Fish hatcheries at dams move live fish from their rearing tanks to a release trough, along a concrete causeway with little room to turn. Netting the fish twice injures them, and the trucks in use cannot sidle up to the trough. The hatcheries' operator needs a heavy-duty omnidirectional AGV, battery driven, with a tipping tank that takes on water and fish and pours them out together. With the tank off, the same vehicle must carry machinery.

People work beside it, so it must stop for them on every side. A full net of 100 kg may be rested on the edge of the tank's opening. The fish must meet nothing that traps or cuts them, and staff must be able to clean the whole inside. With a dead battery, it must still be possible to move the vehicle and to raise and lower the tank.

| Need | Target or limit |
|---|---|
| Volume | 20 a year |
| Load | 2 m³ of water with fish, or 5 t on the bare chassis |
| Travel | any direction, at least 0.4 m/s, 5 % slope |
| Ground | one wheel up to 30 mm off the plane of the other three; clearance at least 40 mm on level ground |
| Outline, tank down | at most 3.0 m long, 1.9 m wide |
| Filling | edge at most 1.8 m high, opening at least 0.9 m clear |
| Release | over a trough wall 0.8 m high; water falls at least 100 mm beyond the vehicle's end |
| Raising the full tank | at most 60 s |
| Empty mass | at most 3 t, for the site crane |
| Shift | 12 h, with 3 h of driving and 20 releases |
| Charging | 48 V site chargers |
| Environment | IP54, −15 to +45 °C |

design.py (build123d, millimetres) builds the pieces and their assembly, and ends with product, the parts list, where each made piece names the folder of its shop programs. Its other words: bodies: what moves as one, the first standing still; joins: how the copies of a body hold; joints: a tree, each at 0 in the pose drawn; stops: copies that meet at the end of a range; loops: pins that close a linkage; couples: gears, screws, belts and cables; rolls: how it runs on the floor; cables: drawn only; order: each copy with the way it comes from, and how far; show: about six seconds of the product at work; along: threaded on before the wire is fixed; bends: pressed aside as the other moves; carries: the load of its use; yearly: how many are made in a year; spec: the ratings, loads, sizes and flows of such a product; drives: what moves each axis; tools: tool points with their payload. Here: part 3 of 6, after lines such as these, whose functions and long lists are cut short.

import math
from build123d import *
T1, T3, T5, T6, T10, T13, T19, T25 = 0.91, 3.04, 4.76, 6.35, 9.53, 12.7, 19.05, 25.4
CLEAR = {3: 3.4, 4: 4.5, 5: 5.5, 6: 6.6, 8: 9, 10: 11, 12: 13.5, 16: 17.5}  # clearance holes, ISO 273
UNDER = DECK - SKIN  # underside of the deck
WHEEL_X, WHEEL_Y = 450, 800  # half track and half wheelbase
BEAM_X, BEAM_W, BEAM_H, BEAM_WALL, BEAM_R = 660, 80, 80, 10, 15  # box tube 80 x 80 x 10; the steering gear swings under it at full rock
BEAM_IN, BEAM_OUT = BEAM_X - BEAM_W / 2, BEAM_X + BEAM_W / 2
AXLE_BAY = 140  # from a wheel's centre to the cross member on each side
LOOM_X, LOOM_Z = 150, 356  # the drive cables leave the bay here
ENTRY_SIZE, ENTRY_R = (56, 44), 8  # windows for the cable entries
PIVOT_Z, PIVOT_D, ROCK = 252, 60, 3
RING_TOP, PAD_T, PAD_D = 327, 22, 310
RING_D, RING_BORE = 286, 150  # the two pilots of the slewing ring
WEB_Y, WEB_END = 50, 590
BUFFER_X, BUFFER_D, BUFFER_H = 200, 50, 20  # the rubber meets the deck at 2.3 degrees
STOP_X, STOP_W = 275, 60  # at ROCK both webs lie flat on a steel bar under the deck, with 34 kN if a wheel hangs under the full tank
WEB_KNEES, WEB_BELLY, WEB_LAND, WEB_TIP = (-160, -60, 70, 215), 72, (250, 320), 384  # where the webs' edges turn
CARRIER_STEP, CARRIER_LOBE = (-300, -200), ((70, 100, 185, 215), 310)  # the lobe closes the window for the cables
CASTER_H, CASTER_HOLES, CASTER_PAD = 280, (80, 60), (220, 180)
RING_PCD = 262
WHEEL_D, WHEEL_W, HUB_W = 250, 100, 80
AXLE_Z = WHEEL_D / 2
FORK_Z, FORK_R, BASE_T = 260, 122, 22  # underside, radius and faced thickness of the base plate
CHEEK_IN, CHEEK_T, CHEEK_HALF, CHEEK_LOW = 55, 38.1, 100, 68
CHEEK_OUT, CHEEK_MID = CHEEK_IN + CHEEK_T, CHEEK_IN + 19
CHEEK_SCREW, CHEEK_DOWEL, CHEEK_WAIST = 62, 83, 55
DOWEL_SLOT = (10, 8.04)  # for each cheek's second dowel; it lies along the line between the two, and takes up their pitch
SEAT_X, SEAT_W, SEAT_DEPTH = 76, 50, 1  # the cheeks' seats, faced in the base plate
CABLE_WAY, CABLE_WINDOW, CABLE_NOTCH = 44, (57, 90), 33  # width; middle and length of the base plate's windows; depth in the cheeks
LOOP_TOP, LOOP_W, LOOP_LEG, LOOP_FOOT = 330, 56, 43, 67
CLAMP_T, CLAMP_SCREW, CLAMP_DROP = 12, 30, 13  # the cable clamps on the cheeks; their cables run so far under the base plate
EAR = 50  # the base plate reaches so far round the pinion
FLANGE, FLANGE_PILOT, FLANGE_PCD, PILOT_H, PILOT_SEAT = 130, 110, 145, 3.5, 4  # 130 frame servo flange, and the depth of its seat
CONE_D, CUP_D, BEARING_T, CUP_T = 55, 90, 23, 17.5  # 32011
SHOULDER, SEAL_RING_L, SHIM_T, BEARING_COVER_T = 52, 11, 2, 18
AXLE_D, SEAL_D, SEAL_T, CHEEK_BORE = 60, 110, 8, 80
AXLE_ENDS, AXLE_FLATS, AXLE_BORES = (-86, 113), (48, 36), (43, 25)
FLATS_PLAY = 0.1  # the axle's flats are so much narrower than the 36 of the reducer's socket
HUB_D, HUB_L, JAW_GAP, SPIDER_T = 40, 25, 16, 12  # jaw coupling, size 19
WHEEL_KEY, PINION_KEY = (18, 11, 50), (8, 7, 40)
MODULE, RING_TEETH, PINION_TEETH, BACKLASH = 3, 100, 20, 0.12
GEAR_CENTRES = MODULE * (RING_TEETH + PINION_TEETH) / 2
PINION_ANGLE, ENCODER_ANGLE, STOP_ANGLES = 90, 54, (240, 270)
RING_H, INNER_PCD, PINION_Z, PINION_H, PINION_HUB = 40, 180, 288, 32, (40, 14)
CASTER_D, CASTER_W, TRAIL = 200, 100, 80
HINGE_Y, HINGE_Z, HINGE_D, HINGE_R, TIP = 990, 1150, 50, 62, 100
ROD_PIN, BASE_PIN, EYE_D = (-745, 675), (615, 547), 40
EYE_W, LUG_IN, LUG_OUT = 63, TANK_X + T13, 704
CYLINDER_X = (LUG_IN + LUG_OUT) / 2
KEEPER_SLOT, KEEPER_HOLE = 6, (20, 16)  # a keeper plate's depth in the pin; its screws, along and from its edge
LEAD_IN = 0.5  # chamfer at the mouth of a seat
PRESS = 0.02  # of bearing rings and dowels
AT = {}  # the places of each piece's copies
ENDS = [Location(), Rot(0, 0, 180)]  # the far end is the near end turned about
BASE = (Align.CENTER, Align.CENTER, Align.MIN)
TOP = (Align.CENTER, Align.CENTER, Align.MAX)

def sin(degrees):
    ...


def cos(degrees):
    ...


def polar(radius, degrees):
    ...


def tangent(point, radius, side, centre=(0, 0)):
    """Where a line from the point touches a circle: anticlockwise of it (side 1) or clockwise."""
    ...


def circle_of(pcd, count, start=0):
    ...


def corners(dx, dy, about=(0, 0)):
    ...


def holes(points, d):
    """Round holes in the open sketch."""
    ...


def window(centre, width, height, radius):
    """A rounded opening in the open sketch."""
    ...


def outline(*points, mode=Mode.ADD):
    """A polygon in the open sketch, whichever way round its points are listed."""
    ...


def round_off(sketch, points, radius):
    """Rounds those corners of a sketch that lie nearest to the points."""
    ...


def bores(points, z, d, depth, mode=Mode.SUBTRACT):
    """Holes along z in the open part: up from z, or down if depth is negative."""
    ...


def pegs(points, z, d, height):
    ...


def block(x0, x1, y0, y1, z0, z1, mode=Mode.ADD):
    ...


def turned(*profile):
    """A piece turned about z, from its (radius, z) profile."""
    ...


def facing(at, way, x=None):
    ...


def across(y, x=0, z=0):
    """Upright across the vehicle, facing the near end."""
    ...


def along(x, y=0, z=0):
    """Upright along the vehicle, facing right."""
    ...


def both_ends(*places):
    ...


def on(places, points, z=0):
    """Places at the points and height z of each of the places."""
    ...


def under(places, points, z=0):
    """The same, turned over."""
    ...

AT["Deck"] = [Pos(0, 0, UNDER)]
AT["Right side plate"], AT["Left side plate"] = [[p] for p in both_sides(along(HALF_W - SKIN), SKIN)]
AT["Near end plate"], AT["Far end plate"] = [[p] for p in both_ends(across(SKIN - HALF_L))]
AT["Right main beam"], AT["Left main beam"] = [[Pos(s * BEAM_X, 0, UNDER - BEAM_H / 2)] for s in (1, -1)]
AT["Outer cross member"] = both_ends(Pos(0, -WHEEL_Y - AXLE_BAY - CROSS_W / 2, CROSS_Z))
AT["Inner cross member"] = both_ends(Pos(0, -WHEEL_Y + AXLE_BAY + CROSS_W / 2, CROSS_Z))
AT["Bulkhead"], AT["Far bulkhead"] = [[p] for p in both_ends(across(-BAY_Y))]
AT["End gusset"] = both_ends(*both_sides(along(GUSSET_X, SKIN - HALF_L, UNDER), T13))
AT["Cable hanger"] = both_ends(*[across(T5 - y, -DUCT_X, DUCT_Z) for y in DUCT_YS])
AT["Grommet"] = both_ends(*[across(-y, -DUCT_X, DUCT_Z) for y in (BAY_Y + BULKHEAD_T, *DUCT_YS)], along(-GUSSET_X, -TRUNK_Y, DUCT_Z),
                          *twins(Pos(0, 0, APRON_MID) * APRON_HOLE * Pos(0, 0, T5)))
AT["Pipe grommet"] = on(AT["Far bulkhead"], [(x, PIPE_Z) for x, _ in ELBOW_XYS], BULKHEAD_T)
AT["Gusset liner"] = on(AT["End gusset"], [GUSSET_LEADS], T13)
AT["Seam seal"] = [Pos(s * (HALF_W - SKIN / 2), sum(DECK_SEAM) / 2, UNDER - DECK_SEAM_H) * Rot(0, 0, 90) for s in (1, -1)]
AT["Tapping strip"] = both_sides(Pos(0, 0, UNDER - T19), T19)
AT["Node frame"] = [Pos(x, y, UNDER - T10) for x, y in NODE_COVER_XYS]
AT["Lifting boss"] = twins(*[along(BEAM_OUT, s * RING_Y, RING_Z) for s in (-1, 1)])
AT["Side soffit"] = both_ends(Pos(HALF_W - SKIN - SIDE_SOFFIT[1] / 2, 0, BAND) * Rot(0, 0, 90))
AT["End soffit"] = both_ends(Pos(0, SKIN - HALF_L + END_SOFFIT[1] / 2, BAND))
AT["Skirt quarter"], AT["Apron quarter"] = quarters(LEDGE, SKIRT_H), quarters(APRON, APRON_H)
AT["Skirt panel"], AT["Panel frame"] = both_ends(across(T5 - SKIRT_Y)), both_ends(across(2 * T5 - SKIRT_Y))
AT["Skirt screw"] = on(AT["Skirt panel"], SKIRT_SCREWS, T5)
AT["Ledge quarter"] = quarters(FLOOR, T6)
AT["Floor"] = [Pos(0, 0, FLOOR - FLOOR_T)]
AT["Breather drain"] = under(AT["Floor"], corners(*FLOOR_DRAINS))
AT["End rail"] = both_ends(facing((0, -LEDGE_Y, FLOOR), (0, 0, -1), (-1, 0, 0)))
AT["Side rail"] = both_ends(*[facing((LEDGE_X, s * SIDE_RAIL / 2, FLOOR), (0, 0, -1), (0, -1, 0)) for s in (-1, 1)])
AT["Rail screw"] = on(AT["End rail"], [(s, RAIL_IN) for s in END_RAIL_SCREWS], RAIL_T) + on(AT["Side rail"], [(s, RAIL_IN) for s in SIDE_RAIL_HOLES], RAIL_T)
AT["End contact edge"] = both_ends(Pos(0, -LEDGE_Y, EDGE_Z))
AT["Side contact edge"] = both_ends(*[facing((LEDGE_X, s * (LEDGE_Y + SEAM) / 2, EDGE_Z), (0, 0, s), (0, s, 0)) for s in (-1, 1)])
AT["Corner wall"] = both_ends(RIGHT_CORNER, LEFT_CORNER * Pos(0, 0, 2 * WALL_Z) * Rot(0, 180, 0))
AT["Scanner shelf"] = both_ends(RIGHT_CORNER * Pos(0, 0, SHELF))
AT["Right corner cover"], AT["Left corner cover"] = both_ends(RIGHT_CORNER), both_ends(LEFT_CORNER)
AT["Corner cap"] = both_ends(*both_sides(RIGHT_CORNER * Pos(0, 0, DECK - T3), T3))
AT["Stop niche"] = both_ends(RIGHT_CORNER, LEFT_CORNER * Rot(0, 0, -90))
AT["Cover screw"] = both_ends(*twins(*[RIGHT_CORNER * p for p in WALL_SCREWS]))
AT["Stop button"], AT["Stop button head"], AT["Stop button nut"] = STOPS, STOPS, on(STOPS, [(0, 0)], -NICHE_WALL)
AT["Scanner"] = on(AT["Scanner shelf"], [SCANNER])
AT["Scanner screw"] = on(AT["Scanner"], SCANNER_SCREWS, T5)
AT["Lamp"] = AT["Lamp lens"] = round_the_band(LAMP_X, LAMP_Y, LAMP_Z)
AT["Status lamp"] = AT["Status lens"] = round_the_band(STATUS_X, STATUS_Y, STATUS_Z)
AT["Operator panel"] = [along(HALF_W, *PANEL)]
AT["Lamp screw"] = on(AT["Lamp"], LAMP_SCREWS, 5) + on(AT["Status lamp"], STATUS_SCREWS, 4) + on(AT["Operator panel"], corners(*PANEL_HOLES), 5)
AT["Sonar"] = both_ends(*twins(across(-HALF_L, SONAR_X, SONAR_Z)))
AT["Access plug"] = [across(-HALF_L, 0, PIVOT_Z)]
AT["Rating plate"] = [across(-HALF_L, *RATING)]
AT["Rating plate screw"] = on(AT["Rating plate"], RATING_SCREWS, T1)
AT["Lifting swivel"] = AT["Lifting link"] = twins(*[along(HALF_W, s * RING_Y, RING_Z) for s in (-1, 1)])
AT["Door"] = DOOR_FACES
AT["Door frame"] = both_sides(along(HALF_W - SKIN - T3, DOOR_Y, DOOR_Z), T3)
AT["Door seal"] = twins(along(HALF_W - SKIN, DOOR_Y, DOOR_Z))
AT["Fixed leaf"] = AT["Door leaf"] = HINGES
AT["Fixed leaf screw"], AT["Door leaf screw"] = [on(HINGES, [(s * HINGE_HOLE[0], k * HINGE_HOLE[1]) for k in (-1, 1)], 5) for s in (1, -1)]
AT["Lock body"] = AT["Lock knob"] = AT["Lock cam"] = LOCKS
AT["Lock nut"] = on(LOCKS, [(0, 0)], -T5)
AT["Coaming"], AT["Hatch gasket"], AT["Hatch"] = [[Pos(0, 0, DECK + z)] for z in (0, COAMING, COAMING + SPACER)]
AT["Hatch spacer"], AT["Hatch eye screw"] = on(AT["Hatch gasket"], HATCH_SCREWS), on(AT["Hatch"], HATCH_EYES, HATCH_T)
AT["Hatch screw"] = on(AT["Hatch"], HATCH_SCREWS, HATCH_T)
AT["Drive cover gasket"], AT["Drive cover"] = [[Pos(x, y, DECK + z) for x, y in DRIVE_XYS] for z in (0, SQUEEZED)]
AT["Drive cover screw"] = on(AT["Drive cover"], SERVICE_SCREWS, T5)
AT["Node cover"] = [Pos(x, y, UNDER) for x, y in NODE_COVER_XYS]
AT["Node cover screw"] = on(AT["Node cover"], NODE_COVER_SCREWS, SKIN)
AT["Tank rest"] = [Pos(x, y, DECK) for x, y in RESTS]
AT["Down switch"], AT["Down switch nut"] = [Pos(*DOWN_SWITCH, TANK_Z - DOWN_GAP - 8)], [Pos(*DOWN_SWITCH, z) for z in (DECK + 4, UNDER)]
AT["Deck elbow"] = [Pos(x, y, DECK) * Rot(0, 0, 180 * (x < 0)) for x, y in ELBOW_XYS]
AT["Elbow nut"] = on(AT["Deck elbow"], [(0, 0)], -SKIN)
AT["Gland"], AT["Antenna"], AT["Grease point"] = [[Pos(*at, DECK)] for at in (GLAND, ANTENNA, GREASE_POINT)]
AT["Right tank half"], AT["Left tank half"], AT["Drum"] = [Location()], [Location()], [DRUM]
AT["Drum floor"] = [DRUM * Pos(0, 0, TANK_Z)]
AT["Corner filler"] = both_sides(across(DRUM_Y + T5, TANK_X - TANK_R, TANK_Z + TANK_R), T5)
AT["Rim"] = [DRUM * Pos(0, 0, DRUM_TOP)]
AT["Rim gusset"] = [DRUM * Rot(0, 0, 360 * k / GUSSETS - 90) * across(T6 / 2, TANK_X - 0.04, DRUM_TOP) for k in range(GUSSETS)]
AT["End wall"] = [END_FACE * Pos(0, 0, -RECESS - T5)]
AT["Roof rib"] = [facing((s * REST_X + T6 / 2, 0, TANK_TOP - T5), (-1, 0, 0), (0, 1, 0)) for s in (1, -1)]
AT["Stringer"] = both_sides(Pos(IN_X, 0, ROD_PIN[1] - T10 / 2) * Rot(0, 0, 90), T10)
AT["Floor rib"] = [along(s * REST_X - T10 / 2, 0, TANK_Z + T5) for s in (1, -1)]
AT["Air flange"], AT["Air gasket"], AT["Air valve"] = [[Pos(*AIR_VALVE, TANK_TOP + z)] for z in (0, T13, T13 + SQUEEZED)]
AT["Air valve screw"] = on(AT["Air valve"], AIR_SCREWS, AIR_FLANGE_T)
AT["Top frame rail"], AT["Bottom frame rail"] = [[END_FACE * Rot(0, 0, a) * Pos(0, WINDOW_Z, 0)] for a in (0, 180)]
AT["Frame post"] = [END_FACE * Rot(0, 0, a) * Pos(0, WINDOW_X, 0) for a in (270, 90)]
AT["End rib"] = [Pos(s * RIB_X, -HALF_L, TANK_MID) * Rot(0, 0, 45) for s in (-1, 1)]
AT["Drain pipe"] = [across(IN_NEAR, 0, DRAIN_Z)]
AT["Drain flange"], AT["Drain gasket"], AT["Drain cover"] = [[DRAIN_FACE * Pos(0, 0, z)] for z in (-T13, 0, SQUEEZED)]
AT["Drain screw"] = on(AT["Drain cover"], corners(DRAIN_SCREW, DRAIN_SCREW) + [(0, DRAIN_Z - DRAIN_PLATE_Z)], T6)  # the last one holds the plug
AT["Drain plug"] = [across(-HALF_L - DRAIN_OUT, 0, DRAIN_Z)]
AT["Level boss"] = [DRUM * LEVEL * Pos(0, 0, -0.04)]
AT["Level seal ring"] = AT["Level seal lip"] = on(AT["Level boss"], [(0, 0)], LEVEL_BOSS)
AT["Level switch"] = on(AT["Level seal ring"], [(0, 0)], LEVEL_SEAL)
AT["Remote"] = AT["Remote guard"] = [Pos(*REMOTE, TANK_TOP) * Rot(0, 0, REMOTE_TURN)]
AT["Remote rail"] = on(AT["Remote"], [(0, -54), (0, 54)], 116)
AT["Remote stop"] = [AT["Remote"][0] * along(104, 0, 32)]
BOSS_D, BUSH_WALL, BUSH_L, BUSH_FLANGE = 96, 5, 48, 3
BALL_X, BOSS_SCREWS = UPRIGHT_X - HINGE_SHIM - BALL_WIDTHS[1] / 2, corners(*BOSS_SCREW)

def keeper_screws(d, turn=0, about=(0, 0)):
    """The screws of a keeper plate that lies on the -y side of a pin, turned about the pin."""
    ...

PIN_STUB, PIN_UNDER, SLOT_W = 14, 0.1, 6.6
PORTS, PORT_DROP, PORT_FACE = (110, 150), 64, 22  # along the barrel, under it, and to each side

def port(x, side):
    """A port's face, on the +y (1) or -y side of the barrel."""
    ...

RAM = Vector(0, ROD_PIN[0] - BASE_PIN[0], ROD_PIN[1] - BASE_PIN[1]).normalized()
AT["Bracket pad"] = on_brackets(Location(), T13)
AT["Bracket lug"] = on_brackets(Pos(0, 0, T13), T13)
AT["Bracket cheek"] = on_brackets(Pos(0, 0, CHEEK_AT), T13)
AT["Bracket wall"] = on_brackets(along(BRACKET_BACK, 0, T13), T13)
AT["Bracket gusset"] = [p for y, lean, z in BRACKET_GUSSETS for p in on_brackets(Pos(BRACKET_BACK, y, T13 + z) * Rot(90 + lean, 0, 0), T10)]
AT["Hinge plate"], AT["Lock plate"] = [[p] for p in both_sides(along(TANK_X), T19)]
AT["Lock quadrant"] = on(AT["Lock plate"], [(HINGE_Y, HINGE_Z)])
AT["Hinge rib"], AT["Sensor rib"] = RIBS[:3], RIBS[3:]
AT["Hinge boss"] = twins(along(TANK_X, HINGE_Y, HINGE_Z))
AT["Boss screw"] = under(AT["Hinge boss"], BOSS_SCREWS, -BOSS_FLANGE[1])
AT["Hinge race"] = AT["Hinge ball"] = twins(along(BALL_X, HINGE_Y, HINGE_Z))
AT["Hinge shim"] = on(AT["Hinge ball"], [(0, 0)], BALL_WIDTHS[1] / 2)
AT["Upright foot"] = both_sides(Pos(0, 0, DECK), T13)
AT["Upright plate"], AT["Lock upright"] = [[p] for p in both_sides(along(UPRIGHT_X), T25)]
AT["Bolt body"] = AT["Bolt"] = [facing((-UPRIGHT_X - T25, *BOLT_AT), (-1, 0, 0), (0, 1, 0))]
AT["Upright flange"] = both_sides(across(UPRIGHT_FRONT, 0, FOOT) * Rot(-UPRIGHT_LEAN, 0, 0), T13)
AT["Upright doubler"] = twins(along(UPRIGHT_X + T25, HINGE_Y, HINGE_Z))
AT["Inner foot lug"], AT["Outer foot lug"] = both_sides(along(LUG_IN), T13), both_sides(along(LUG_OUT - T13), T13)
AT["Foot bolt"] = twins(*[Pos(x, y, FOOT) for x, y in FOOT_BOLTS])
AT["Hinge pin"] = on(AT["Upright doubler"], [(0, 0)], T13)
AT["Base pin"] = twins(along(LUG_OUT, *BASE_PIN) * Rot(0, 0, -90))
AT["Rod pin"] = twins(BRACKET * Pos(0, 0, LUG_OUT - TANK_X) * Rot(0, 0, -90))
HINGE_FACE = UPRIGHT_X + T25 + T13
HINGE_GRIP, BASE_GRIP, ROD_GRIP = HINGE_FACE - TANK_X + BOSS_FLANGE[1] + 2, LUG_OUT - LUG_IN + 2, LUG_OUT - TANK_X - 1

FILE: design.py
HINGE_GREASE, EYE_GREASE = [(-HINGE_GRIP, BALL_X - HINGE_FACE)], [(PIN_STUB, CYLINDER_X - LUG_OUT)]
AT["Cylinder barrel"] = AT["Cylinder rod"] = [facing((s * CYLINDER_X, *BASE_PIN), (0, RAM.Z, -RAM.Y), RAM) for s in (1, -1)]
AT["Hose swivel"], AT["Port plug"] = [[barrel * port(x, way * s) for barrel, s in zip(AT["Cylinder barrel"], (1, -1)) for x in PORTS] for way in (-1, 1)]


# ---------------------------------------------------------------- pendulum beam and fixed carrier
RING_SEAT, CASTER_SEAT = RING_TOP + PAD_T, CASTER_H + T19
RING_BOLTS = circle_of(RING_PCD, 12, 15)
PIVOT_FACE, PIVOT_BOSS = AXLE_BAY - T25 - BUSH_FLANGE - 0.6, 72  # a boss in each web
PIVOT_GRIP = 2 * AXLE_BAY + 2
PIVOT_GREASE = [(end, s * (PIVOT_FACE - BUSH_L / 2 + 6) - AXLE_BAY) for end, s in ((PIN_STUB, 1), (-PIVOT_GRIP, -1))]
LOOM_WINDOW, WEB_WINDOW_AT, CABLE_HOLE = (60, 44, 20), (LOOM_X - 2, LOOM_Z), 110
HANGER_R, HANGER_HALF = 65, 110
PAD_LAND, PAD_PILOT, PAD_DRAINS, PAD_RIM = 216, RING_D + 0.06, corners(80, 32), T25 - PAD_T
PAD_SCREW_XS, PAD_SCREW_DEPTH = (-75, -40, 40, 75), 25
PAD_SCREWS = [(x, s * (WEB_Y + T19 / 2)) for x in PAD_SCREW_XS for s in (-1, 1)]
WEB_TAPS = [facing((WHEEL_X + x, RING_SEAT, T19 / 2), (0, 1, 0)) for x in PAD_SCREW_XS]


def land(x):
    """The height of a web's top edge where it lies level under a stop bar at full rock."""
    return PIVOT_Z + (UNDER - T25 - PIVOT_Z - x * sin(ROCK)) / cos(ROCK)


WEB_TOP = land(WEB_LAND[0])
COUNTERBORE = {6: (11, 7), 10: (17.5, 11), 12: (20, 12.5)}


def web_taps():
    with Locations(*WEB_TAPS):
        Cylinder(5, PAD_SCREW_DEPTH, align=BASE, mode=Mode.SUBTRACT)


def make_pendulum_web():
    with BuildPart() as web:
        with BuildSketch() as plan:
            knees = list(zip(WEB_KNEES, (CASTER_SEAT, PIVOT_Z - WEB_BELLY, PIVOT_Z - WEB_BELLY, RING_SEAT)))
            lands = [(x, land(x)) for x in WEB_LAND]
            outline((20 - WEB_END, CASTER_SEAT), *knees, (WEB_END, RING_SEAT), (WEB_END, WEB_TIP), *lands[::-1], *[(-x, z) for x, z in lands], (20 - WEB_END, CASTER_SEAT + 45))
            round_off(plan, knees, 40)
            holes([(0, PIVOT_Z)], BOSS_D + 0.4)
            window(WEB_WINDOW_AT, *LOOM_WINDOW)
        extrude(amount=T19)
        web_taps()
    return web.part


def make_pendulum_top():
    with BuildPart() as top:
        with BuildSketch():
            Rectangle(2 * BUFFER_X + BUFFER_D + 20, 2 * (WEB_Y + T19 - 8))
            holes([(-BUFFER_X, 0), (BUFFER_X, 0)], 10)
        extrude(amount=T10)
    return top.part


def make_carrier_web():
    xs, low = CARRIER_LOBE
    lobe = list(zip(xs, (RING_SEAT, low, low, RING_SEAT)))
    with BuildPart() as web:
        with BuildSketch() as plan:
            outline((-BEAM_IN, UNDER), (-BEAM_IN, UNDER - BEAM_H), (20 - WEB_END, CASTER_SEAT), (CARRIER_STEP[0], CASTER_SEAT),
                    (CARRIER_STEP[1], RING_SEAT), *lobe, (BEAM_IN, RING_SEAT), (BEAM_IN, UNDER))
            round_off(plan, lobe, 20)
            window(WEB_WINDOW_AT, *LOOM_WINDOW)
        extrude(amount=T19)
        web_taps()
    return web.part


def make_hanger(outer):
    with BuildPart() as hanger:
        with BuildSketch():
            Circle(HANGER_R)
            left, right = [(s * HANGER_HALF, UNDER - PIVOT_Z) for s in (-1, 1)]
            outline(left, tangent(left, HANGER_R, 1), tangent(right, HANGER_R, -1), right)
            holes([(0, 0)], PIVOT_D)
            if outer:
                holes(keeper_screws(PIVOT_D), 8)
        extrude(amount=T25)
    return hanger.part


def make_ring_pad():
    """Machined loose, and screwed to the webs on a film of casting resin that takes up their error. z = 0 is the slewing ring's seat."""
    pilot = PAD_PILOT / 2
    with BuildPart() as pad:
        with BuildSketch(Plane.XY.offset(PAD_T)):
            Circle(PAD_D / 2)
            holes([(0, 0)], CABLE_HOLE)
            holes(RING_BOLTS, CLEAR[12])
            holes(PAD_SCREWS, CLEAR[10])
            holes(PAD_DRAINS, CLEAR[6])
        extrude(amount=-T25)
        with BuildSketch(Plane.XZ):
            outline((PAD_LAND / 2, -PAD_RIM), (pilot + LEAD_IN, -PAD_RIM), (pilot, LEAD_IN - PAD_RIM), (pilot, 0), (PAD_LAND / 2, 0))
        revolve(axis=Axis.Z, mode=Mode.SUBTRACT)
        bores(PAD_SCREWS, -PAD_RIM, *COUNTERBORE[10])
    return pad.part


def make_caster_pad():
    with BuildPart() as pad:
        with BuildSketch():
            RectangleRounded(*CASTER_PAD, 15)
            holes(corners(*CASTER_HOLES), 16)
        extrude(amount=T19)
    return pad.part


# ---------------------------------------------------------------- casters; origin on the floor under the swivel
def make_caster_plate():
    with BuildPart() as plate:
        with BuildSketch(Plane.XY.offset(CASTER_H)):
            RectangleRounded(200, 160, 15)
            holes(corners(*CASTER_HOLES), CLEAR[16])
        extrude(amount=-15)
        pegs([(0, 0)], CASTER_H - 15, 150, -20)
        pegs([(0, 0)], CASTER_H - 35, 40, -20)  # king pin
        pegs([(0, 0)], CASTER_H - 55, 60, -10)
    return plate.part


def make_caster_fork():
    top, leg = CASTER_H - 35.02, CASTER_W / 2 + 3
    with BuildPart() as fork:
        pegs([(0, 0)], top, 150, -19.96)
        bores([(0, 0)], top, 40.05, -20)
        for x in (leg, -leg - 12):
            with BuildSketch(Plane.YZ.offset(x)):
                with Locations((TRAIL, CASTER_D / 2)):
                    Circle(32)
                outline((-50, top - 19), (50, top - 19), (TRAIL + 30, CASTER_D / 2 + 11), (TRAIL - 27, CASTER_D / 2 - 17))
            extrude(amount=12)
        with Locations(along(0, TRAIL, CASTER_D / 2)):
            Cylinder(12.5, 2 * leg + 24)
        for x in (leg + 12, -leg - 22):
            with BuildSketch(Plane(along(x, TRAIL, CASTER_D / 2))):
                RegularPolygon(18, 6, major_radius=False)
            extrude(amount=10)
    return fork.part


def wheel_core(rim, width, bore, hub, hub_width):
    r, w, h = rim / 2, width / 2, hub_width / 2
    half = [(bore / 2, h - 1), (bore / 2 + 1, h), (hub / 2, h), (hub / 2 + 4, 12), (r - 16, 12), (r - 12, w), (r, w)]
    return turned(*half, *[(x, -z) for x, z in half[::-1]])


def make_tread(d, rim, width):
    with BuildPart() as tread:
        Cylinder(d / 2, width)
        fillet(tread.edges().filter_by(GeomType.CIRCLE), 8)
        Cylinder(rim / 2, width, mode=Mode.SUBTRACT)
    return tread.part


def make_caster_wheel():
    return wheel_core(CASTER_D - 36, CASTER_W, 25.05, 76, CASTER_W + 5.9)


# ---------------------------------------------------------------- steered drive units; origin on the floor, motor toward -x
PINION_XY, ENCODER_XY = polar(GEAR_CENTRES, PINION_ANGLE), polar(GEAR_CENTRES, ENCODER_ANGLE)
INNER_BOLTS, FLANGE_SCREWS = circle_of(INNER_PCD, 8, 22.5), circle_of(FLANGE_PCD, 4, 45)
GEARHEAD_PILOT, GEARHEAD_SCREWS, GEARHEAD_L = 60, circle_of(76, 4, 45), 92
ENCODER_PILOT, ENCODER_SCREWS = 36, circle_of(48, 3, 90)  # 58 mm clamping flange
STEERING_SCREWS, BRAKE_SCREWS = circle_of(90, 4, 45), circle_of(82, 3, 30)
CHEEK_SCREWS, CHEEK_DOWELS = corners(CHEEK_MID, CHEEK_SCREW), corners(CHEEK_MID, CHEEK_DOWEL)
DOWEL_SLOTS, DOWEL_HOLES = CHEEK_DOWELS[::2], CHEEK_DOWELS[1::2]
STOP_SCREWS = [polar(RING_PCD / 2, a) for a in STOP_ANGLES]
GUARD_SCREWS = [polar(GEAR_CENTRES + r, (PINION_ANGLE + ENCODER_ANGLE) / 2) for r in (-10, 12)]
GUARD_R, GUARD_H, GUARD_WALL, GUARD_FOOT = 39, 50, 3, 6

CHEEK_TOP, CUP_BACK, NOTCH_Z = FORK_Z + SEAT_DEPTH - AXLE_Z, SHOULDER + SEAL_RING_L + BEARING_T, FORK_Z - CLAMP_DROP
CUP_SEAT, CLAMP_SCREWS = CUP_BACK - CHEEK_IN, [(s * CLAMP_SCREW, NOTCH_Z - AXLE_Z) for s in (-1, 1)]
ENCODER_POCKET, LOOP_SCREWS = (60, 14), corners(12, 57)
MOTOR_FACE, BEARING_COVER_SCREWS, DOWEL_DEPTH = CHEEK_OUT + BEARING_COVER_T, corners(57, 33), 14
REDUCER_L, BRAKE_L, BRAKE_D, RACE_R, KEY_PROUD = 92, 36, 94, 114, 2.5


def shifted(points, to):
    return [(x + to[0], y + to[1]) for x, y in points]


def lead_in(at, d):
    """Chamfers the mouth of a bore that runs up from the place."""
    with Locations(at):
        Cone(d / 2 + LEAD_IN, d / 2, LEAD_IN, align=BASE, mode=Mode.SUBTRACT)


def gear_outline(teeth):
    """20 degree involute teeth, the first on +x."""
    pitch = MODULE * teeth / 2
    base, tip, root = pitch * cos(20), pitch + MODULE, pitch - 1.25 * MODULE
    involute = lambda r: math.degrees(math.tan(math.acos(base / r)) - math.acos(base / r))
    half = lambda r: 90 / teeth - math.degrees(BACKLASH / 2 / pitch) + involute(pitch) - involute(max(r, base))
    radii = [max(base, root) + (tip - max(base, root)) * k / 4 for k in range(5)]
    with BuildSketch() as gear:
        with BuildLine():
            for k in range(teeth):
                a = 360 * k / teeth
                for s in (-1, 1):
                    if root < base:
                        Line(polar(root, a + s * half(root)), polar(base, a + s * half(root)))
                    Spline(*[polar(r, a + s * half(r)) for r in radii])
                ThreePointArc(polar(tip, a - half(tip)), polar(tip, a), polar(tip, a + half(tip)))
                ThreePointArc(polar(root, a + half(root)), polar(root, a + 180 / teeth), polar(root, a + 360 / teeth - half(root)))
        make_face()
    return gear.sketch


def make_slewing_outer():
    with BuildPart() as ring:
        extrude(gear_outline(RING_TEETH), amount=PINION_H)
        Cylinder(RING_D / 2, RING_H, align=BASE)
        bores([(0, 0)], 0, 2 * RACE_R + 1, RING_H)
        with Locations((0, 0, 17)):
            Torus(RACE_R, 8.02, mode=Mode.SUBTRACT)
        bores(RING_BOLTS, RING_H, 12, -26)
        bores(STOP_SCREWS, 0, 10, 20)
    return ring.part


def make_slewing_inner():
    with BuildPart() as ring:
        Cylinder(RACE_R - 0.5, RING_H, align=BASE)
        with Locations((0, 0, RING_TOP - RING_H + 17 - FORK_Z - BASE_T)):
            Torus(RACE_R, 8)  # the row of balls
        bores([(0, 0)], 0, RING_BORE, RING_H)
        bores(INNER_BOLTS, 0, CLEAR[10], RING_H)
        bores(INNER_BOLTS, RING_H, COUNTERBORE[10][0], -COUNTERBORE[10][1])
    return ring.part


def base_plate_outline():
    with BuildSketch() as plan:
        far = [(-EAR, GEAR_CENTRES + EAR), (EAR, GEAR_CENTRES + EAR), (ENCODER_XY[0] + 54, ENCODER_XY[1] + 12)]
        outline((-EAR, 60), *far, (88, 55))
        round_off(plan, far, 36)
        Circle(FORK_R)
        for s in (-1, 1):
            window((s * CABLE_WINDOW[0], 0), CABLE_WINDOW[1], CABLE_WAY, 15)
    return plan.sketch


PILOTS = {"gearhead": (PINION_XY, GEARHEAD_PILOT), "encoder": (ENCODER_XY, ENCODER_PILOT)}
BASE_SCREWS, BASE_ENCODER_SCREWS = {12: CHEEK_SCREWS, 6: shifted(GEARHEAD_SCREWS, PINION_XY)}, shifted(ENCODER_SCREWS, ENCODER_XY)
SPIGOT_D = RING_BORE - 0.04


def make_base_plate():
    """Faced down round a spigot for the slewing ring, which sets the centres of both steering meshes.
    The cheeks' seats, each with a hole and a slot for its dowels and all cut in one set-up, bring motor and reducer into line."""
    r = SPIGOT_D / 2
    with BuildPart() as plate:
        extrude(base_plate_outline(), amount=T25)
        with BuildSketch(Plane.XZ):
            outline((r, BASE_T), (2 * GEAR_CENTRES, BASE_T), (2 * GEAR_CENTRES, T25), (r - LEAD_IN, T25), (r, T25 - LEAD_IN))
        revolve(axis=Axis.Z, mode=Mode.SUBTRACT)
        for at, d in PILOTS.values():
            bores([at], 0, d, T25)
        bores([ENCODER_XY], 0, *ENCODER_POCKET)
        lead_in(PINION_XY, GEARHEAD_PILOT)
        lead_in((*ENCODER_XY, ENCODER_POCKET[1]), ENCODER_PILOT)
        for x in (-SEAT_X, SEAT_X):
            block(x - SEAT_W / 2, x + SEAT_W / 2, -FORK_R, GEAR_CENTRES + EAR, 0, SEAT_DEPTH, Mode.SUBTRACT)
        bores(DOWEL_HOLES, SEAT_DEPTH, 8, DOWEL_DEPTH)
        with BuildSketch(Plane.XY.offset(SEAT_DEPTH)):
            with Locations(*DOWEL_SLOTS):
                SlotOverall(*DOWEL_SLOT, rotation=90)
        extrude(amount=DOWEL_DEPTH, mode=Mode.SUBTRACT)
        for d, points in ((10, INNER_BOLTS), (6, LOOP_SCREWS), (5, GUARD_SCREWS), (CLEAR[4], BASE_ENCODER_SCREWS)):
            bores(points, 0, d, T25)
        for d, points in BASE_SCREWS.items():
            bores(points, 0, CLEAR[d], T25)
            bores(points, BASE_T, COUNTERBORE[d][0], -COUNTERBORE[d][1])
    return plate.part


def make_loop_bracket():
    """A hat on the base plate. The entry in its top grips the cables on the steering axis, so that they twist only in the free arch above it."""
    r, top = 4, LOOP_TOP - FORK_Z - T25
    right = [(LOOP_FOOT, 0), (LOOP_FOOT, T3), (LOOP_LEG, T3), (LOOP_LEG, top)]
    inner = [(LOOP_LEG - T3, top - T3), (LOOP_LEG - T3, 0)]
    flip = lambda points: [(-y, z) for y, z in points[::-1]]
    with BuildPart() as bracket:
        with BuildSketch(Plane.YZ) as section:
            outline(*right, *flip(right), *flip(inner), *inner)
            round_off(section, [right[3], inner[1], *flip([right[3], inner[1]])], r + T3)
            round_off(section, [right[2], inner[0], *flip([right[2], inner[0]])], r)
        extrude(amount=LOOP_W / 2, both=True)
        bores(LOOP_SCREWS, 0, CLEAR[6], T3)
        with BuildSketch(Plane.XY.offset(top)):
            RectangleRounded(*ENTRY_SIZE, ENTRY_R, rotation=90)
        extrude(amount=-T3, mode=Mode.SUBTRACT)
    return bracket.part


# The cables of one drive unit, all for torsion: offset across the loom, layer, diameter.
# The traction motor has three screened single cores of 10 mm2, the steering motor one screened cable of 4 x 4 mm2
MOTOR_LAYER, STEERING_LAYER = -10, 6  # the lower layer leaves the fork on the traction motor's side
LOOM = {"traction U": (-15, MOTOR_LAYER, 8), "traction V": (-5, MOTOR_LAYER, 8), "traction W": (5, MOTOR_LAYER, 8), "traction encoder": (15, MOTOR_LAYER, 6),
        "brake": (-16, STEERING_LAYER, 5), "steering": (-4, STEERING_LAYER, 13), "steering encoder": (8, STEERING_LAYER, 6), "angle encoder": (16, STEERING_LAYER, 6)}
LOOP_HOLES = {name: (offset, -layer, d) for name, (offset, layer, d) in LOOM.items()}  # the arch turns the layers over


def make_cable_clamp(motor):
    """Holds the leads in the middle of a cheek's notch, clear of its edges and of the tread."""
    y = NOTCH_Z - AXLE_Z
    with BuildPart() as clamp:
        with BuildSketch():
            with Locations((0, y)):
                RectangleRounded(2 * CLAMP_SCREW + 16, 2 * CLAMP_DROP - 2, 3)
            holes(CLAMP_SCREWS, CLEAR[5])
            for offset, layer, d in LOOM.values():
                if (layer == MOTOR_LAYER) == motor:
                    holes([(-offset if motor else offset, y)], d + 0.4)
        extrude(amount=CLAMP_T)
    return clamp.part


def cheek_outline(stock=0):
    with BuildSketch() as plan:
        right = [(CHEEK_LOW, -CHEEK_LOW), (CHEEK_LOW, CHEEK_WAIST), (CHEEK_HALF, CHEEK_TOP - 40)]
        left = [(-x, y) for x, y in right[::-1]]
        outline(*right, (CHEEK_HALF, CHEEK_TOP + stock), (-CHEEK_HALF, CHEEK_TOP + stock), *left)
        round_off(plan, right + left, 15)
        window((0, CHEEK_TOP), CABLE_WAY, 2 * CABLE_NOTCH, 15)
    return plan.sketch


CUP_BORES = {False: CUP_D - PRESS, True: CUP_D + 0.02}  # the cup on the motor's side is a push fit, so that the cover can move it
CHEEK_HOLES = {"flange": 20, "screw": 30, "dowel": DOWEL_DEPTH, "clamp": 12, "cover": 16}  # depths


def make_cheek(motor):
    """z = 0 faces the wheel, and the seal is pressed in from there. On the reducer's side so is the cup, up to a shoulder, and the reducer has its pilot.
    On the motor's side the bore goes through, and the cup goes in from outside."""
    with BuildPart() as cheek:
        extrude(cheek_outline(), amount=CHEEK_T)
        bores([(0, 0)], 0, CHEEK_BORE, CHEEK_T)
        bores([(0, 0)], 0, CUP_BORES[motor], CHEEK_T if motor else CUP_SEAT)
        bores([(0, 0)], 0, SEAL_D, SEAL_T)
        lead_in((0, 0, 0), SEAL_D)
        lead_in((0, 0, SEAL_T), CUP_BORES[motor])
        if motor:
            bores(BEARING_COVER_SCREWS, CHEEK_T, 6, -CHEEK_HOLES["cover"])
        else:
            bores([(0, 0)], CHEEK_T, FLANGE_PILOT, -PILOT_SEAT)
        lead_in(Pos(0, 0, CHEEK_T) * Rot(180, 0, 0), CUP_BORES[motor] if motor else FLANGE_PILOT)
        bores(CLAMP_SCREWS, CHEEK_T, 5, -CHEEK_HOLES["clamp"])
        bores(FLANGE_SCREWS, 0, 6.8, CHEEK_T)
        bores(FLANGE_SCREWS, CHEEK_T, 8, -CHEEK_HOLES["flange"])
        for x, d, depth in ((CHEEK_SCREW, 12, CHEEK_HOLES["screw"]), (CHEEK_DOWEL, 8 - PRESS, CHEEK_HOLES["dowel"])):
            with Locations(*[across(CHEEK_TOP, s * x, CHEEK_MID - CHEEK_IN) for s in (-1, 1)]):
                Cylinder(d / 2, depth, align=BASE, mode=Mode.SUBTRACT)
    return cheek.part


COVER_SPIGOT = CUP_D - 0.04, CHEEK_OUT - CUP_BACK - SHIM_T  # diameter and length


def bearing_cover_outline():
    with BuildSketch() as plan:
        RectangleRounded(FLANGE, FLANGE, 11)
    return plan.sketch


def make_bearing_cover():
    """z = 0 lies on the cheek. Its spigot presses the shim ring on the cup; the motor is piloted in its other face."""
    r, length = COVER_SPIGOT[0] / 2, COVER_SPIGOT[1]
    with BuildPart() as cover:
        extrude(bearing_cover_outline(), amount=BEARING_COVER_T)
        add(turned((0, 0), (0, -length), (r - LEAD_IN, -length), (r, LEAD_IN - length), (r, 0)))
        bores([(0, 0)], -length, CHEEK_BORE, length + BEARING_COVER_T)
        bores([(0, 0)], BEARING_COVER_T, FLANGE_PILOT, -PILOT_SEAT)
        lead_in(Pos(0, 0, BEARING_COVER_T) * Rot(180, 0, 0), FLANGE_PILOT)
        bores(FLANGE_SCREWS, 0, CLEAR[8], BEARING_COVER_T)
        bores(BEARING_COVER_SCREWS, 0, CLEAR[6], BEARING_COVER_T)
        bores(BEARING_COVER_SCREWS, BEARING_COVER_T, COUNTERBORE[6][0], -COUNTERBORE[6][1])
    return cover.part


def make_dowel():
    with BuildPart() as dowel:
        Cylinder(4, 24, align=BASE)
        chamfer(dowel.edges().filter_by(GeomType.CIRCLE), 0.8)
    return dowel.part


JOURNAL, WHEEL_SEAT, COLLAR_D, KEY_Z, KEY_DEEP, COUPLING_END = CONE_D + PRESS, AXLE_D + 0.09, 70, 12, 7, -19  # the wheel is a drive fit, 60 H7/t6
AXLE_LEFT = [(JOURNAL / 2 - 1, AXLE_ENDS[0]), (JOURNAL / 2, AXLE_ENDS[0] + 1), (JOURNAL / 2, -SHOULDER), (COLLAR_D / 2, -SHOULDER)]
AXLE_RIGHT = [(AXLE_FLATS[0] / 2 - 1, AXLE_ENDS[1]), (AXLE_FLATS[0] / 2, AXLE_ENDS[1] - 1), (AXLE_FLATS[0] / 2, CUP_BACK), (JOURNAL / 2 - 1, CUP_BACK),
              (JOURNAL / 2, CUP_BACK - 1), (JOURNAL / 2, SHOULDER), (AXLE_D / 2 - 0.5, SHOULDER),
              (AXLE_D / 2, SHOULDER - 1), (AXLE_D / 2, HUB_W / 2), (WHEEL_SEAT / 2, HUB_W / 2), (WHEEL_SEAT / 2, -HUB_W / 2), (COLLAR_D / 2, -HUB_W / 2)]
FLATS_FROM, FLAT_X = 88, (AXLE_FLATS[1] - FLATS_PLAY) / 2


def make_axle():
    """Hollow, for the fast shaft and its coupling; two flats take the reducer's output."""
    big, small = AXLE_BORES[0] / 2, AXLE_BORES[1] / 2
    with BuildPart() as axle:
        add(turned(*AXLE_LEFT, *AXLE_RIGHT[::-1], (small, AXLE_ENDS[1]), (small, COUPLING_END), (big, COUPLING_END), (big, AXLE_ENDS[0])))
        for s in (-1, 1):
            block(s * FLAT_X, s * 30, -30, 30, FLATS_FROM, AXLE_ENDS[1], Mode.SUBTRACT)
        with BuildSketch(Plane(origin=(AXLE_D / 2 - KEY_DEEP, 0, KEY_Z), x_dir=(0, 0, 1), z_dir=(1, 0, 0))):
            SlotOverall(WHEEL_KEY[2], WHEEL_KEY[0])  # DIN 6885
        extrude(amount=10, mode=Mode.SUBTRACT)
    return axle.part


def make_drive_wheel():
    with BuildPart() as wheel:
        add(wheel_core(WHEEL_D - 44, WHEEL_W, AXLE_D, 104, HUB_W))
        block(0, AXLE_D / 2 + 4.4, -WHEEL_KEY[0] / 2, WHEEL_KEY[0] / 2, -HUB_W / 2, HUB_W / 2, Mode.SUBTRACT)
    return wheel.part


def make_bearing_cup():
    """32011; the cup's back lies on z = 0."""
    return turned((37.3, 0), (CUP_D / 2 - 1, 0), (CUP_D / 2, 1), (CUP_D / 2, CUP_T), (42.2, CUP_T))


def make_bearing_cone():
    """The cone with its rollers and cage."""
    r = CONE_D / 2
    return turned((r, 0), (32.5, 0), (32.5, 2), (37.84, 2), (42.18, CUP_T), (41.5, 20), (35, 20), (35, BEARING_T), (r + 1, BEARING_T), (r, BEARING_T - 1))


def make_seal_ring():
    """Between the axle's shoulder and a cone. It is as large as the cup, so a cheek draws off over the cone with its seal unharmed."""
    r, o, rim = CONE_D / 2, CUP_D / 2, SEAL_RING_L - 1
    return turned((r, LEAD_IN), (r + LEAD_IN, 0), (o - LEAD_IN, 0), (o, LEAD_IN), (o, rim - 1), (o - LEAD_IN, rim), (COLLAR_D / 2, rim), (COLLAR_D / 2, SEAL_RING_L), (r, SEAL_RING_L))


def make_shaft_seal():
    r, o = CUP_D / 2, SEAL_D / 2
    return turned((r + 2, 0), (o, 0), (o, SEAL_T), (o - 2, SEAL_T), (o - 2, 2), (r + 3.5, 2), (r + 3.5, 7), (r + 1, 7), (r, 5.5), (r, 4.5), (r + 2, 2))


def make_shim_ring():
    """Between the bearing cover and a cup. The end play is read with the fork screwed together, and the ring is ground to give 0.05 of preload."""
    return make_washer(CHEEK_BORE, CUP_D - 0.4, SHIM_T)


def make_servo_stator(size, length, pilot, pilot_h, screws, screw, shaft):
    """The mounting face lies on z = 0 and the shaft points to +z. The terminal box is on the +y side."""
    with BuildPart() as stator:
        with BuildSketch():
            RectangleRounded(size, size, size / 12)
            holes(screws, CLEAR[screw])
        extrude(amount=-12)
        with BuildSketch(Plane.XY.offset(-12)):
            Rectangle(size, size)
            Rectangle(2 * math.hypot(*screws[0]) - 2.4 * screw, 2 * math.hypot(*screws[0]) - 2.4 * screw, rotation=45, mode=Mode.INTERSECT)
        extrude(amount=12 - 0.85 * length)
        pegs([(0, 0)], -0.85 * length, 0.8 * size, -0.15 * length)  # encoder
        pegs([(0, 0)], 0, pilot - 0.03, pilot_h)
        block(-22, 22, size / 2 - 1, size / 2 + 22, -0.83 * length, -0.55 * length)
        bores([(0, 0)], -20, 0.55 * size, -0.55 * length)
        bores([(0, 0)], pilot_h, shaft + 0.05, -0.8 * length)
    return stator.part


def make_servo_rotor(size, length, shaft, out):
    with BuildPart() as rotor:
        pegs([(0, 0)], out, shaft, -out - 0.75 * length)
        chamfer(rotor.edges().sort_by(Axis.Z)[-1], 1)
        pegs([(0, 0)], -20.05, 0.55 * size - 1, 0.1 - 0.55 * length)
        block(0, shaft / 2 + KEY_PROUD, -3, 3, out - 28, out - 3)  # its key
    return rotor.part


MOTOR_KEYWAY, PINION_KEYWAY = (6, 2.8), (PINION_KEY[0], 3.3)  # width and depth in the hub, DIN 6885


def keyed_bore(d, z0, z1, keyway=MOTOR_KEYWAY):
    bores([(0, 0)], z0, d, z1 - z0)
    block(0, d / 2 + keyway[1], -keyway[0] / 2, keyway[0] / 2, z0, z1, Mode.SUBTRACT)


MOTOR_L, MOTOR_OUT, MOTOR_SHAFT, STEERING_L = 175, 50, 22, 108
MOTOR_KEY_TOP = MOTOR_SHAFT / 2 + KEY_PROUD
SHAFT_JOINT = MOTOR_OUT - MOTOR_FACE  # where the motor's shaft ends
JAWS, JAW_ROOT, HUB_SCREW = 3, 14, (5, 6, -15)  # the set screw on the motor's key: thread, length, place


def jaw_sectors(count, start):
    """Sectors of a coupling's ring, each as wide as a jaw, in the open sketch."""
    width = 90 / JAWS
    for k in range(count):
        a = start + 360 * k / count
        outline((0, 0), polar(HUB_D, a - width / 2), polar(HUB_D, a + width / 2))
    Circle(HUB_D / 2, mode=Mode.INTERSECT)


def make_jaw_hub(bore, start, screw):
    """z = 0 is the face from which its jaws stand up, the first at the angle start."""
    with BuildPart() as hub:
        pegs([(0, 0)], 0, HUB_D, -HUB_L)
        with BuildSketch():
            jaw_sectors(JAWS, start)
            holes([(0, 0)], 2 * JAW_ROOT)
        extrude(amount=JAW_GAP - 2)
        keyed_bore(bore, -HUB_L, 0)
        if screw:
            with Locations(along(0, 0, HUB_SCREW[2])):
                Cylinder(HUB_SCREW[0] / 2, HUB_D / 2, align=BASE, mode=Mode.SUBTRACT)
    return hub.part


def make_spider():
    """It takes up 0.2 of offset between motor and reducer. Its buttons stand against both hubs."""
    with BuildPart() as spider:
        with BuildSketch():
            jaw_sectors(2 * JAWS, 90 / JAWS)
            Circle(JAW_ROOT - 0.5)
            holes([(0, 0)], 18)
        extrude(amount=SPIDER_T / 2, both=True)
        pegs(circle_of(HUB_D - 7, 2 * JAWS, 90 / JAWS), -JAW_GAP / 2, 4, JAW_GAP)
    return spider.part


GEAR_SPACE = 112, 8, REDUCER_L - 12  # three stages of 4.3 round the fast shaft: diameter, from, to


def make_reducer_housing():
    """z = 0 lies on the cheek."""
    d, start, end = GEAR_SPACE
    with BuildPart() as housing:
        with BuildSketch():
            RectangleRounded(FLANGE, FLANGE, 11)
            holes(FLANGE_SCREWS, CLEAR[8])
        extrude(amount=12)
        pegs([(0, 0)], 12, FLANGE - 1, REDUCER_L - 12)
        pegs([(0, 0)], 0, FLANGE_PILOT - 0.03, -PILOT_H)
        bores([(0, 0)], -PILOT_H, 76, 12)
        bores([(0, 0)], start, d, end - start)
        bores([(0, 0)], 0, 19.05, REDUCER_L)
        bores(BRAKE_SCREWS, REDUCER_L, 5, -10)
    return housing.part


def make_reducer_carrier():
    d, start, end = GEAR_SPACE
    with BuildPart() as carrier:
        pegs([(0, 0)], -3, 75.95, 12)
        pegs([(0, 0)], start + 0.03, d - 0.1, end - start - 0.06)
        bores([(0, 0)], -3, 19.5, REDUCER_L)
        bores([(0, 0)], end - 22, 32.5, 18)
        with BuildSketch(Plane.XY.offset(-3)):
            Circle(AXLE_FLATS[0] / 2 + 0.02)
            Rectangle(AXLE_FLATS[1] + 0.04, 60, mode=Mode.INTERSECT)
        extrude(amount=AXLE_ENDS[1] - CHEEK_OUT + 4, mode=Mode.SUBTRACT)
    return carrier.part


def make_reducer_sun():
    """The fast shaft, from the coupling through the axle and out to the brake."""
    start, end = SHAFT_JOINT + JAW_GAP - CHEEK_OUT, REDUCER_L + 28
    with BuildPart() as sun:
        pegs([(0, 0)], start, 19, end - start)
        chamfer(sun.edges().filter_by(GeomType.CIRCLE), 1)
        pegs([(0, 0)], GEAR_SPACE[2] - 21.97, 32, 17.94)  # the first sun wheel
        pegs([(0, 0)], start + HUB_L, 24, 6)  # the hub's shoulder
        block(0, 12, -3, 3, start + 2, start + HUB_L - 2)
        block(0, 12, -3, 3, end - 22, end - 3)
    return sun.part


def make_brake_body():
    """5 N m are 400 at the wheel: under the reducer's 450, and over the 240 that hold 7.7 t on 5 %."""
    with BuildPart() as brake:
        Cylinder(BRAKE_D / 2, BRAKE_L, align=BASE)
        fillet(brake.edges().sort_by(Axis.Z)[-1], 1)
        pegs([(0, 0)], BRAKE_L, 50, 2)
        bores([(0, 0)], 0, 32, 32)
        bores([(0, 0)], 8, 70, 8)
        bores(BRAKE_SCREWS, 0, CLEAR[5], BRAKE_L)
        block(-8, 8, BRAKE_D / 2 - 4, BRAKE_D / 2 + 9, BRAKE_L / 2 - 8, BRAKE_L / 2 + 8)  # plug
    return brake.part


def make_brake_disc():
    with BuildPart() as disc:
        pegs([(0, 0)], 5, 31, 22)
        pegs([(0, 0)], 8, 68, 8)
        keyed_bore(19, 5, 27)
    return disc.part


PINION_L, PINION_SEAT, PINION_BORE = PINION_HUB[1] + PINION_H, PINION_Z - PINION_HUB[1] - FORK_Z, 25
PINION_KEY_SEAT, OUTPUT_TOP, OUTPUT_TAP = PINION_BORE / 2 - 4, PINION_SEAT + PINION_L - 0.5, 22


def make_gearhead_housing():
    """z = 0 lies under the base plate."""
    with BuildPart() as housing:
        Cylinder(45, GEARHEAD_L, align=TOP)
        with BuildSketch(Plane.XY.offset(-GEARHEAD_L)):
            RectangleRounded(90, 90, 10)
        extrude(amount=14)
        pegs([(0, 0)], 0, GEARHEAD_PILOT - 0.03, 6)
        bores([(0, 0)], 6, 35.05, -22)
        bores([(0, 0)], -16, 64, -30)
        bores([(0, 0)], -46, 32.05, -46)
        bores([(0, 0)], -60, 47.5, -14)
        bores([(0, 0)], -GEARHEAD_L, 70, 3.5)
        bores(GEARHEAD_SCREWS, 0, 6, -12)
        bores(STEERING_SCREWS, -GEARHEAD_L, 5, 12)
    return housing.part


def make_gearhead_output():
    with BuildPart() as output:
        pegs([(0, 0)], PINION_SEAT, PINION_BORE - 0.02, OUTPUT_TOP - PINION_SEAT)
        chamfer(output.edges().sort_by(Axis.Z)[-1], 0.8)
        pegs([(0, 0)], -17, 35, PINION_SEAT + 17)
        pegs([(0, 0)], -16.03, 63.9, -29.94)
        bores([(0, 0)], OUTPUT_TOP, 10, -OUTPUT_TAP)
        with BuildSketch(Plane(origin=(PINION_KEY_SEAT, 0, PINION_SEAT + PINION_L / 2), x_dir=(0, 0, 1), z_dir=(1, 0, 0))):
            SlotOverall(PINION_KEY[2], PINION_KEY[0])
        extrude(amount=5, mode=Mode.SUBTRACT)
    return output.part


def make_gearhead_input():
    with BuildPart() as sun:
        pegs([(0, 0)], -46, 32, -41)
        pegs([(0, 0)], -60.03, 47, -13.94)  # its bearing
        keyed_bore(19, -87, -56)
    return sun.part


def make_pinion():
    """Its hub reaches down into the base plate, so that a long key bears the 124 N m at about 100 MPa."""
    with BuildPart() as pinion:
        extrude(gear_outline(PINION_TEETH), amount=PINION_H)
        pegs([(0, 0)], 0, PINION_HUB[0], -PINION_HUB[1])
        keyed_bore(PINION_BORE, -PINION_HUB[1], PINION_H, PINION_KEYWAY)
        lead_in((0, 0, -PINION_HUB[1]), PINION_BORE)
    return pinion.part


ENCODER_GEAR_Z, ENCODER_GEAR_H, ENCODER_HUB, ENCODER_BORE = 296, 12, (26, 11), 10
ENCODER_SHAFT, ENCODER_FLAT, SET_SCREW_Z = (10, 30), 4, -5  # the standard 10 x 20 shaft, from the flange's face; its flat, from the axis


def make_encoder_gear():
    with BuildPart() as gear:
        extrude(gear_outline(PINION_TEETH), amount=ENCODER_GEAR_H)
        pegs([(0, 0)], 0, ENCODER_HUB[0], -ENCODER_HUB[1])
        bores([(0, 0)], -ENCODER_HUB[1], ENCODER_BORE, ENCODER_GEAR_H + ENCODER_HUB[1])
        lead_in((0, 0, -ENCODER_HUB[1]), ENCODER_BORE)
        with Locations(along(0, 0, SET_SCREW_Z)):
            Cylinder(2, 15, align=TOP, mode=Mode.SUBTRACT)
    return gear.part


def make_gear_guard():
    """A hood over pinion and encoder gear, open toward the ring. It stands on the base plate."""
    middle = [(a + b) / 2 for a, b in zip(PINION_XY, ENCODER_XY)]
    with BuildPart() as guard:
        with BuildSketch():
            SlotCenterPoint(middle, PINION_XY, 2 * GUARD_R)
            holes([(0, 0)], PAD_D + 6)
        extrude(amount=GUARD_H)
        fillet(guard.edges().group_by(Axis.Z)[-1], 1.5)
        bores([PINION_XY, ENCODER_XY], 0, 2 * (GUARD_R - GUARD_WALL), GUARD_H - GUARD_WALL)
        bores(GUARD_SCREWS, 0, CLEAR[5], GUARD_FOOT)
        bores(GUARD_SCREWS, GUARD_FOOT, 11, GUARD_H)
    return guard.part


def make_set_screw(d, length):
    """ISO 4026."""
    with BuildPart() as screw:
        Cylinder(d / 2, length, align=TOP)
        chamfer(screw.edges().sort_by(Axis.Z)[0], 0.45)
        with BuildSketch():
            RegularPolygon(d / 4, 6, major_radius=False)
        extrude(amount=-3, mode=Mode.SUBTRACT)
    return screw.part


def make_encoder_body():
    with BuildPart() as encoder:
        Cylinder(29, 50, align=TOP)
        fillet(encoder.edges().sort_by(Axis.Z)[0], 3)
        pegs([(0, 0)], 0, ENCODER_PILOT - 0.03, ENCODER_SHAFT[0])
        bores([(0, 0)], ENCODER_SHAFT[0], ENCODER_BORE + 0.03, -30)
        bores([(0, 0)], -10, 30, -10)
        bores(ENCODER_SCREWS, 0, 4, -9)
        with Locations(across(-27, 0, -36)):
            Cylinder(6, 12, align=BASE)  # M12 plug
    return encoder.part


def make_encoder_shaft():
    with BuildPart() as shaft:
        pegs([(0, 0)], -11, ENCODER_BORE - 0.02, ENCODER_SHAFT[1] + 11)
        block(-ENCODER_BORE, -ENCODER_FLAT, -ENCODER_BORE, ENCODER_BORE, ENCODER_SHAFT[0] + 2, ENCODER_SHAFT[1], Mode.SUBTRACT)
        pegs([(0, 0)], -10.03, 29, -9.94)
    return shaft.part


def make_washer(bore, d, thickness):
    return turned((bore / 2, 0), (d / 2, 0), (d / 2, thickness), (bore / 2, thickness))


DRIVES, CASTERS = both_ends(Pos(WHEEL_X, -WHEEL_Y, 0)), both_ends(Pos(-WHEEL_X, -WHEEL_Y, 0))
PIVOT = across(-WHEEL_Y, 0, PIVOT_Z)


def in_drives(*places):
    return [unit * p for unit in DRIVES for p in places]


def axial(x, way=1):
    """On a wheel's axis, with z toward +x or -x and y up."""
    return facing((x, 0, AXLE_Z), (way, 0, 0), (0, way, 0))


def each_cheek(x, inward=False):
    return in_drives(*[axial(s * x, -s if inward else s) for s in (-1, 1)])


WEBS = [across(-WHEEL_Y - WEB_Y), across(WEB_Y + T19 - WHEEL_Y)]

AT["Pendulum web"], AT["Carrier web"] = WEBS, [ENDS[1] * p for p in WEBS]
AT["Web liner"] = both_ends(*under(WEBS[1:], [WEB_WINDOW_AT]))
AT["Pendulum stop"] = [Pos(s * STOP_X, -WHEEL_Y, UNDER - T25) for s in (1, -1)]
AT["Pendulum top"] = [Pos(0, -WHEEL_Y, WEB_TOP)]
AT["Pendulum buffer"] = on(AT["Pendulum top"], [(BUFFER_X, 0), (-BUFFER_X, 0)], T10)
AT["Pendulum bush"] = [PIVOT * Rot(0, a, 0) * Pos(0, 0, PIVOT_FACE) for a in (0, 180)]
AT["Pendulum boss"] = on(AT["Pendulum bush"], [(0, 0)], -PIVOT_BOSS)
AT["Outer hanger"], AT["Inner hanger"] = [PIVOT * Pos(0, 0, AXLE_BAY - T25)], [PIVOT * Pos(0, 0, -AXLE_BAY)]
AT["Pendulum pin"] = [PIVOT * Pos(0, 0, AXLE_BAY)]
AT["Grease nipple"] = under(AT["Hinge pin"], [(0, 0)], -HINGE_GRIP) + on(AT["Pendulum pin"] + AT["Base pin"] + AT["Rod pin"], [(0, 0)], PIN_STUB)
AT["Grease fitting"] = under(AT["Pendulum pin"], [(0, 0)], -PIVOT_GRIP)
KEEPERS = {pin: on(AT[pin], [(0, KEEPER_SLOT - d / 2)]) for pin, d in (("Pendulum pin", PIVOT_D), ("Hinge pin", HINGE_D), ("Base pin", EYE_D), ("Rod pin", EYE_D))}
for pin, places in KEEPERS.items():
    AT[f"{pin} keeper"], AT[f"{pin} screw"] = places, on(places, [(s * KEEPER_HOLE[0], -KEEPER_HOLE[1]) for s in (-1, 1)], T6)
AT["Ring pad"] = in_drives(Pos(0, 0, RING_TOP))
AT["Pad screw"] = under(AT["Ring pad"], PAD_SCREWS, COUNTERBORE[10][1] - PAD_RIM)
AT["Loop bracket"], AT["Loop entry"] = in_drives(Pos(0, 0, FORK_Z + T25)), in_drives(facing((0, 0, LOOP_TOP), (0, 0, 1), (0, 1, 0)))
AT["Loop bracket screw"] = on(AT["Loop bracket"], LOOP_SCREWS, T3)
AT["Ring bolt"] = on(DRIVES, RING_BOLTS, RING_SEAT)
AT["Caster pad"] = on(CASTERS, [(0, 0)], CASTER_H)
AT["Caster plate"] = AT["Caster fork"] = CASTERS
AT["Caster wheel"] = AT["Caster tread"] = [p * along(0, TRAIL, CASTER_D / 2) for p in CASTERS]
AT["Caster washer"] = under(CASTERS, corners(*CASTER_HOLES), CASTER_H - 15)
AT["Caster bolt"] = on(AT["Caster washer"], [(0, 0)], 3)
AT["Slewing ring gear"], AT["Slewing ring inner"] = in_drives(Pos(0, 0, RING_TOP - RING_H)), in_drives(Pos(0, 0, FORK_Z + BASE_T))
AT["Inner ring screw"] = on(AT["Slewing ring inner"], INNER_BOLTS, RING_H - COUNTERBORE[10][1])
AT["Steering stop"] = under(AT["Slewing ring gear"], STOP_SCREWS)
AT["Base plate"] = in_drives(Pos(0, 0, FORK_Z))
for name, d in (("Cheek screw", 12), ("Gearhead screw", 6)):
    AT[name] = on(AT["Base plate"], BASE_SCREWS[d], BASE_T - COUNTERBORE[d][1])
AT["Encoder screw"] = on(AT["Base plate"], BASE_ENCODER_SCREWS, BASE_T)
AT["Dowel"] = on(AT["Base plate"], CHEEK_DOWELS, SEAT_DEPTH - 12)
AT["Motor cheek"], AT["Cheek"] = [in_drives(axial(s * CHEEK_IN, s)) for s in (-1, 1)]
AT["Shaft seal"], AT["Seal ring"] = each_cheek(CHEEK_IN), each_cheek(SHOULDER)
AT["Bearing cup"] = AT["Bearing cone"] = each_cheek(CUP_BACK, inward=True)
AT["Shim ring"], AT["Bearing cover"] = in_drives(axial(-CUP_BACK, -1)), in_drives(axial(-CHEEK_OUT, -1))
AT["Bearing cover screw"] = on(AT["Bearing cover"], BEARING_COVER_SCREWS, BEARING_COVER_T - COUNTERBORE[6][1])
AT["Motor cable clamp"], AT["Steering cable clamp"] = [in_drives(axial(s * CHEEK_OUT, s)) for s in (-1, 1)]
AT["Clamp screw"] = on(each_cheek(CHEEK_OUT), CLAMP_SCREWS, CLAMP_T)
AT["Axle"] = AT["Drive wheel"] = AT["Drive tread"] = in_drives(axial(0))
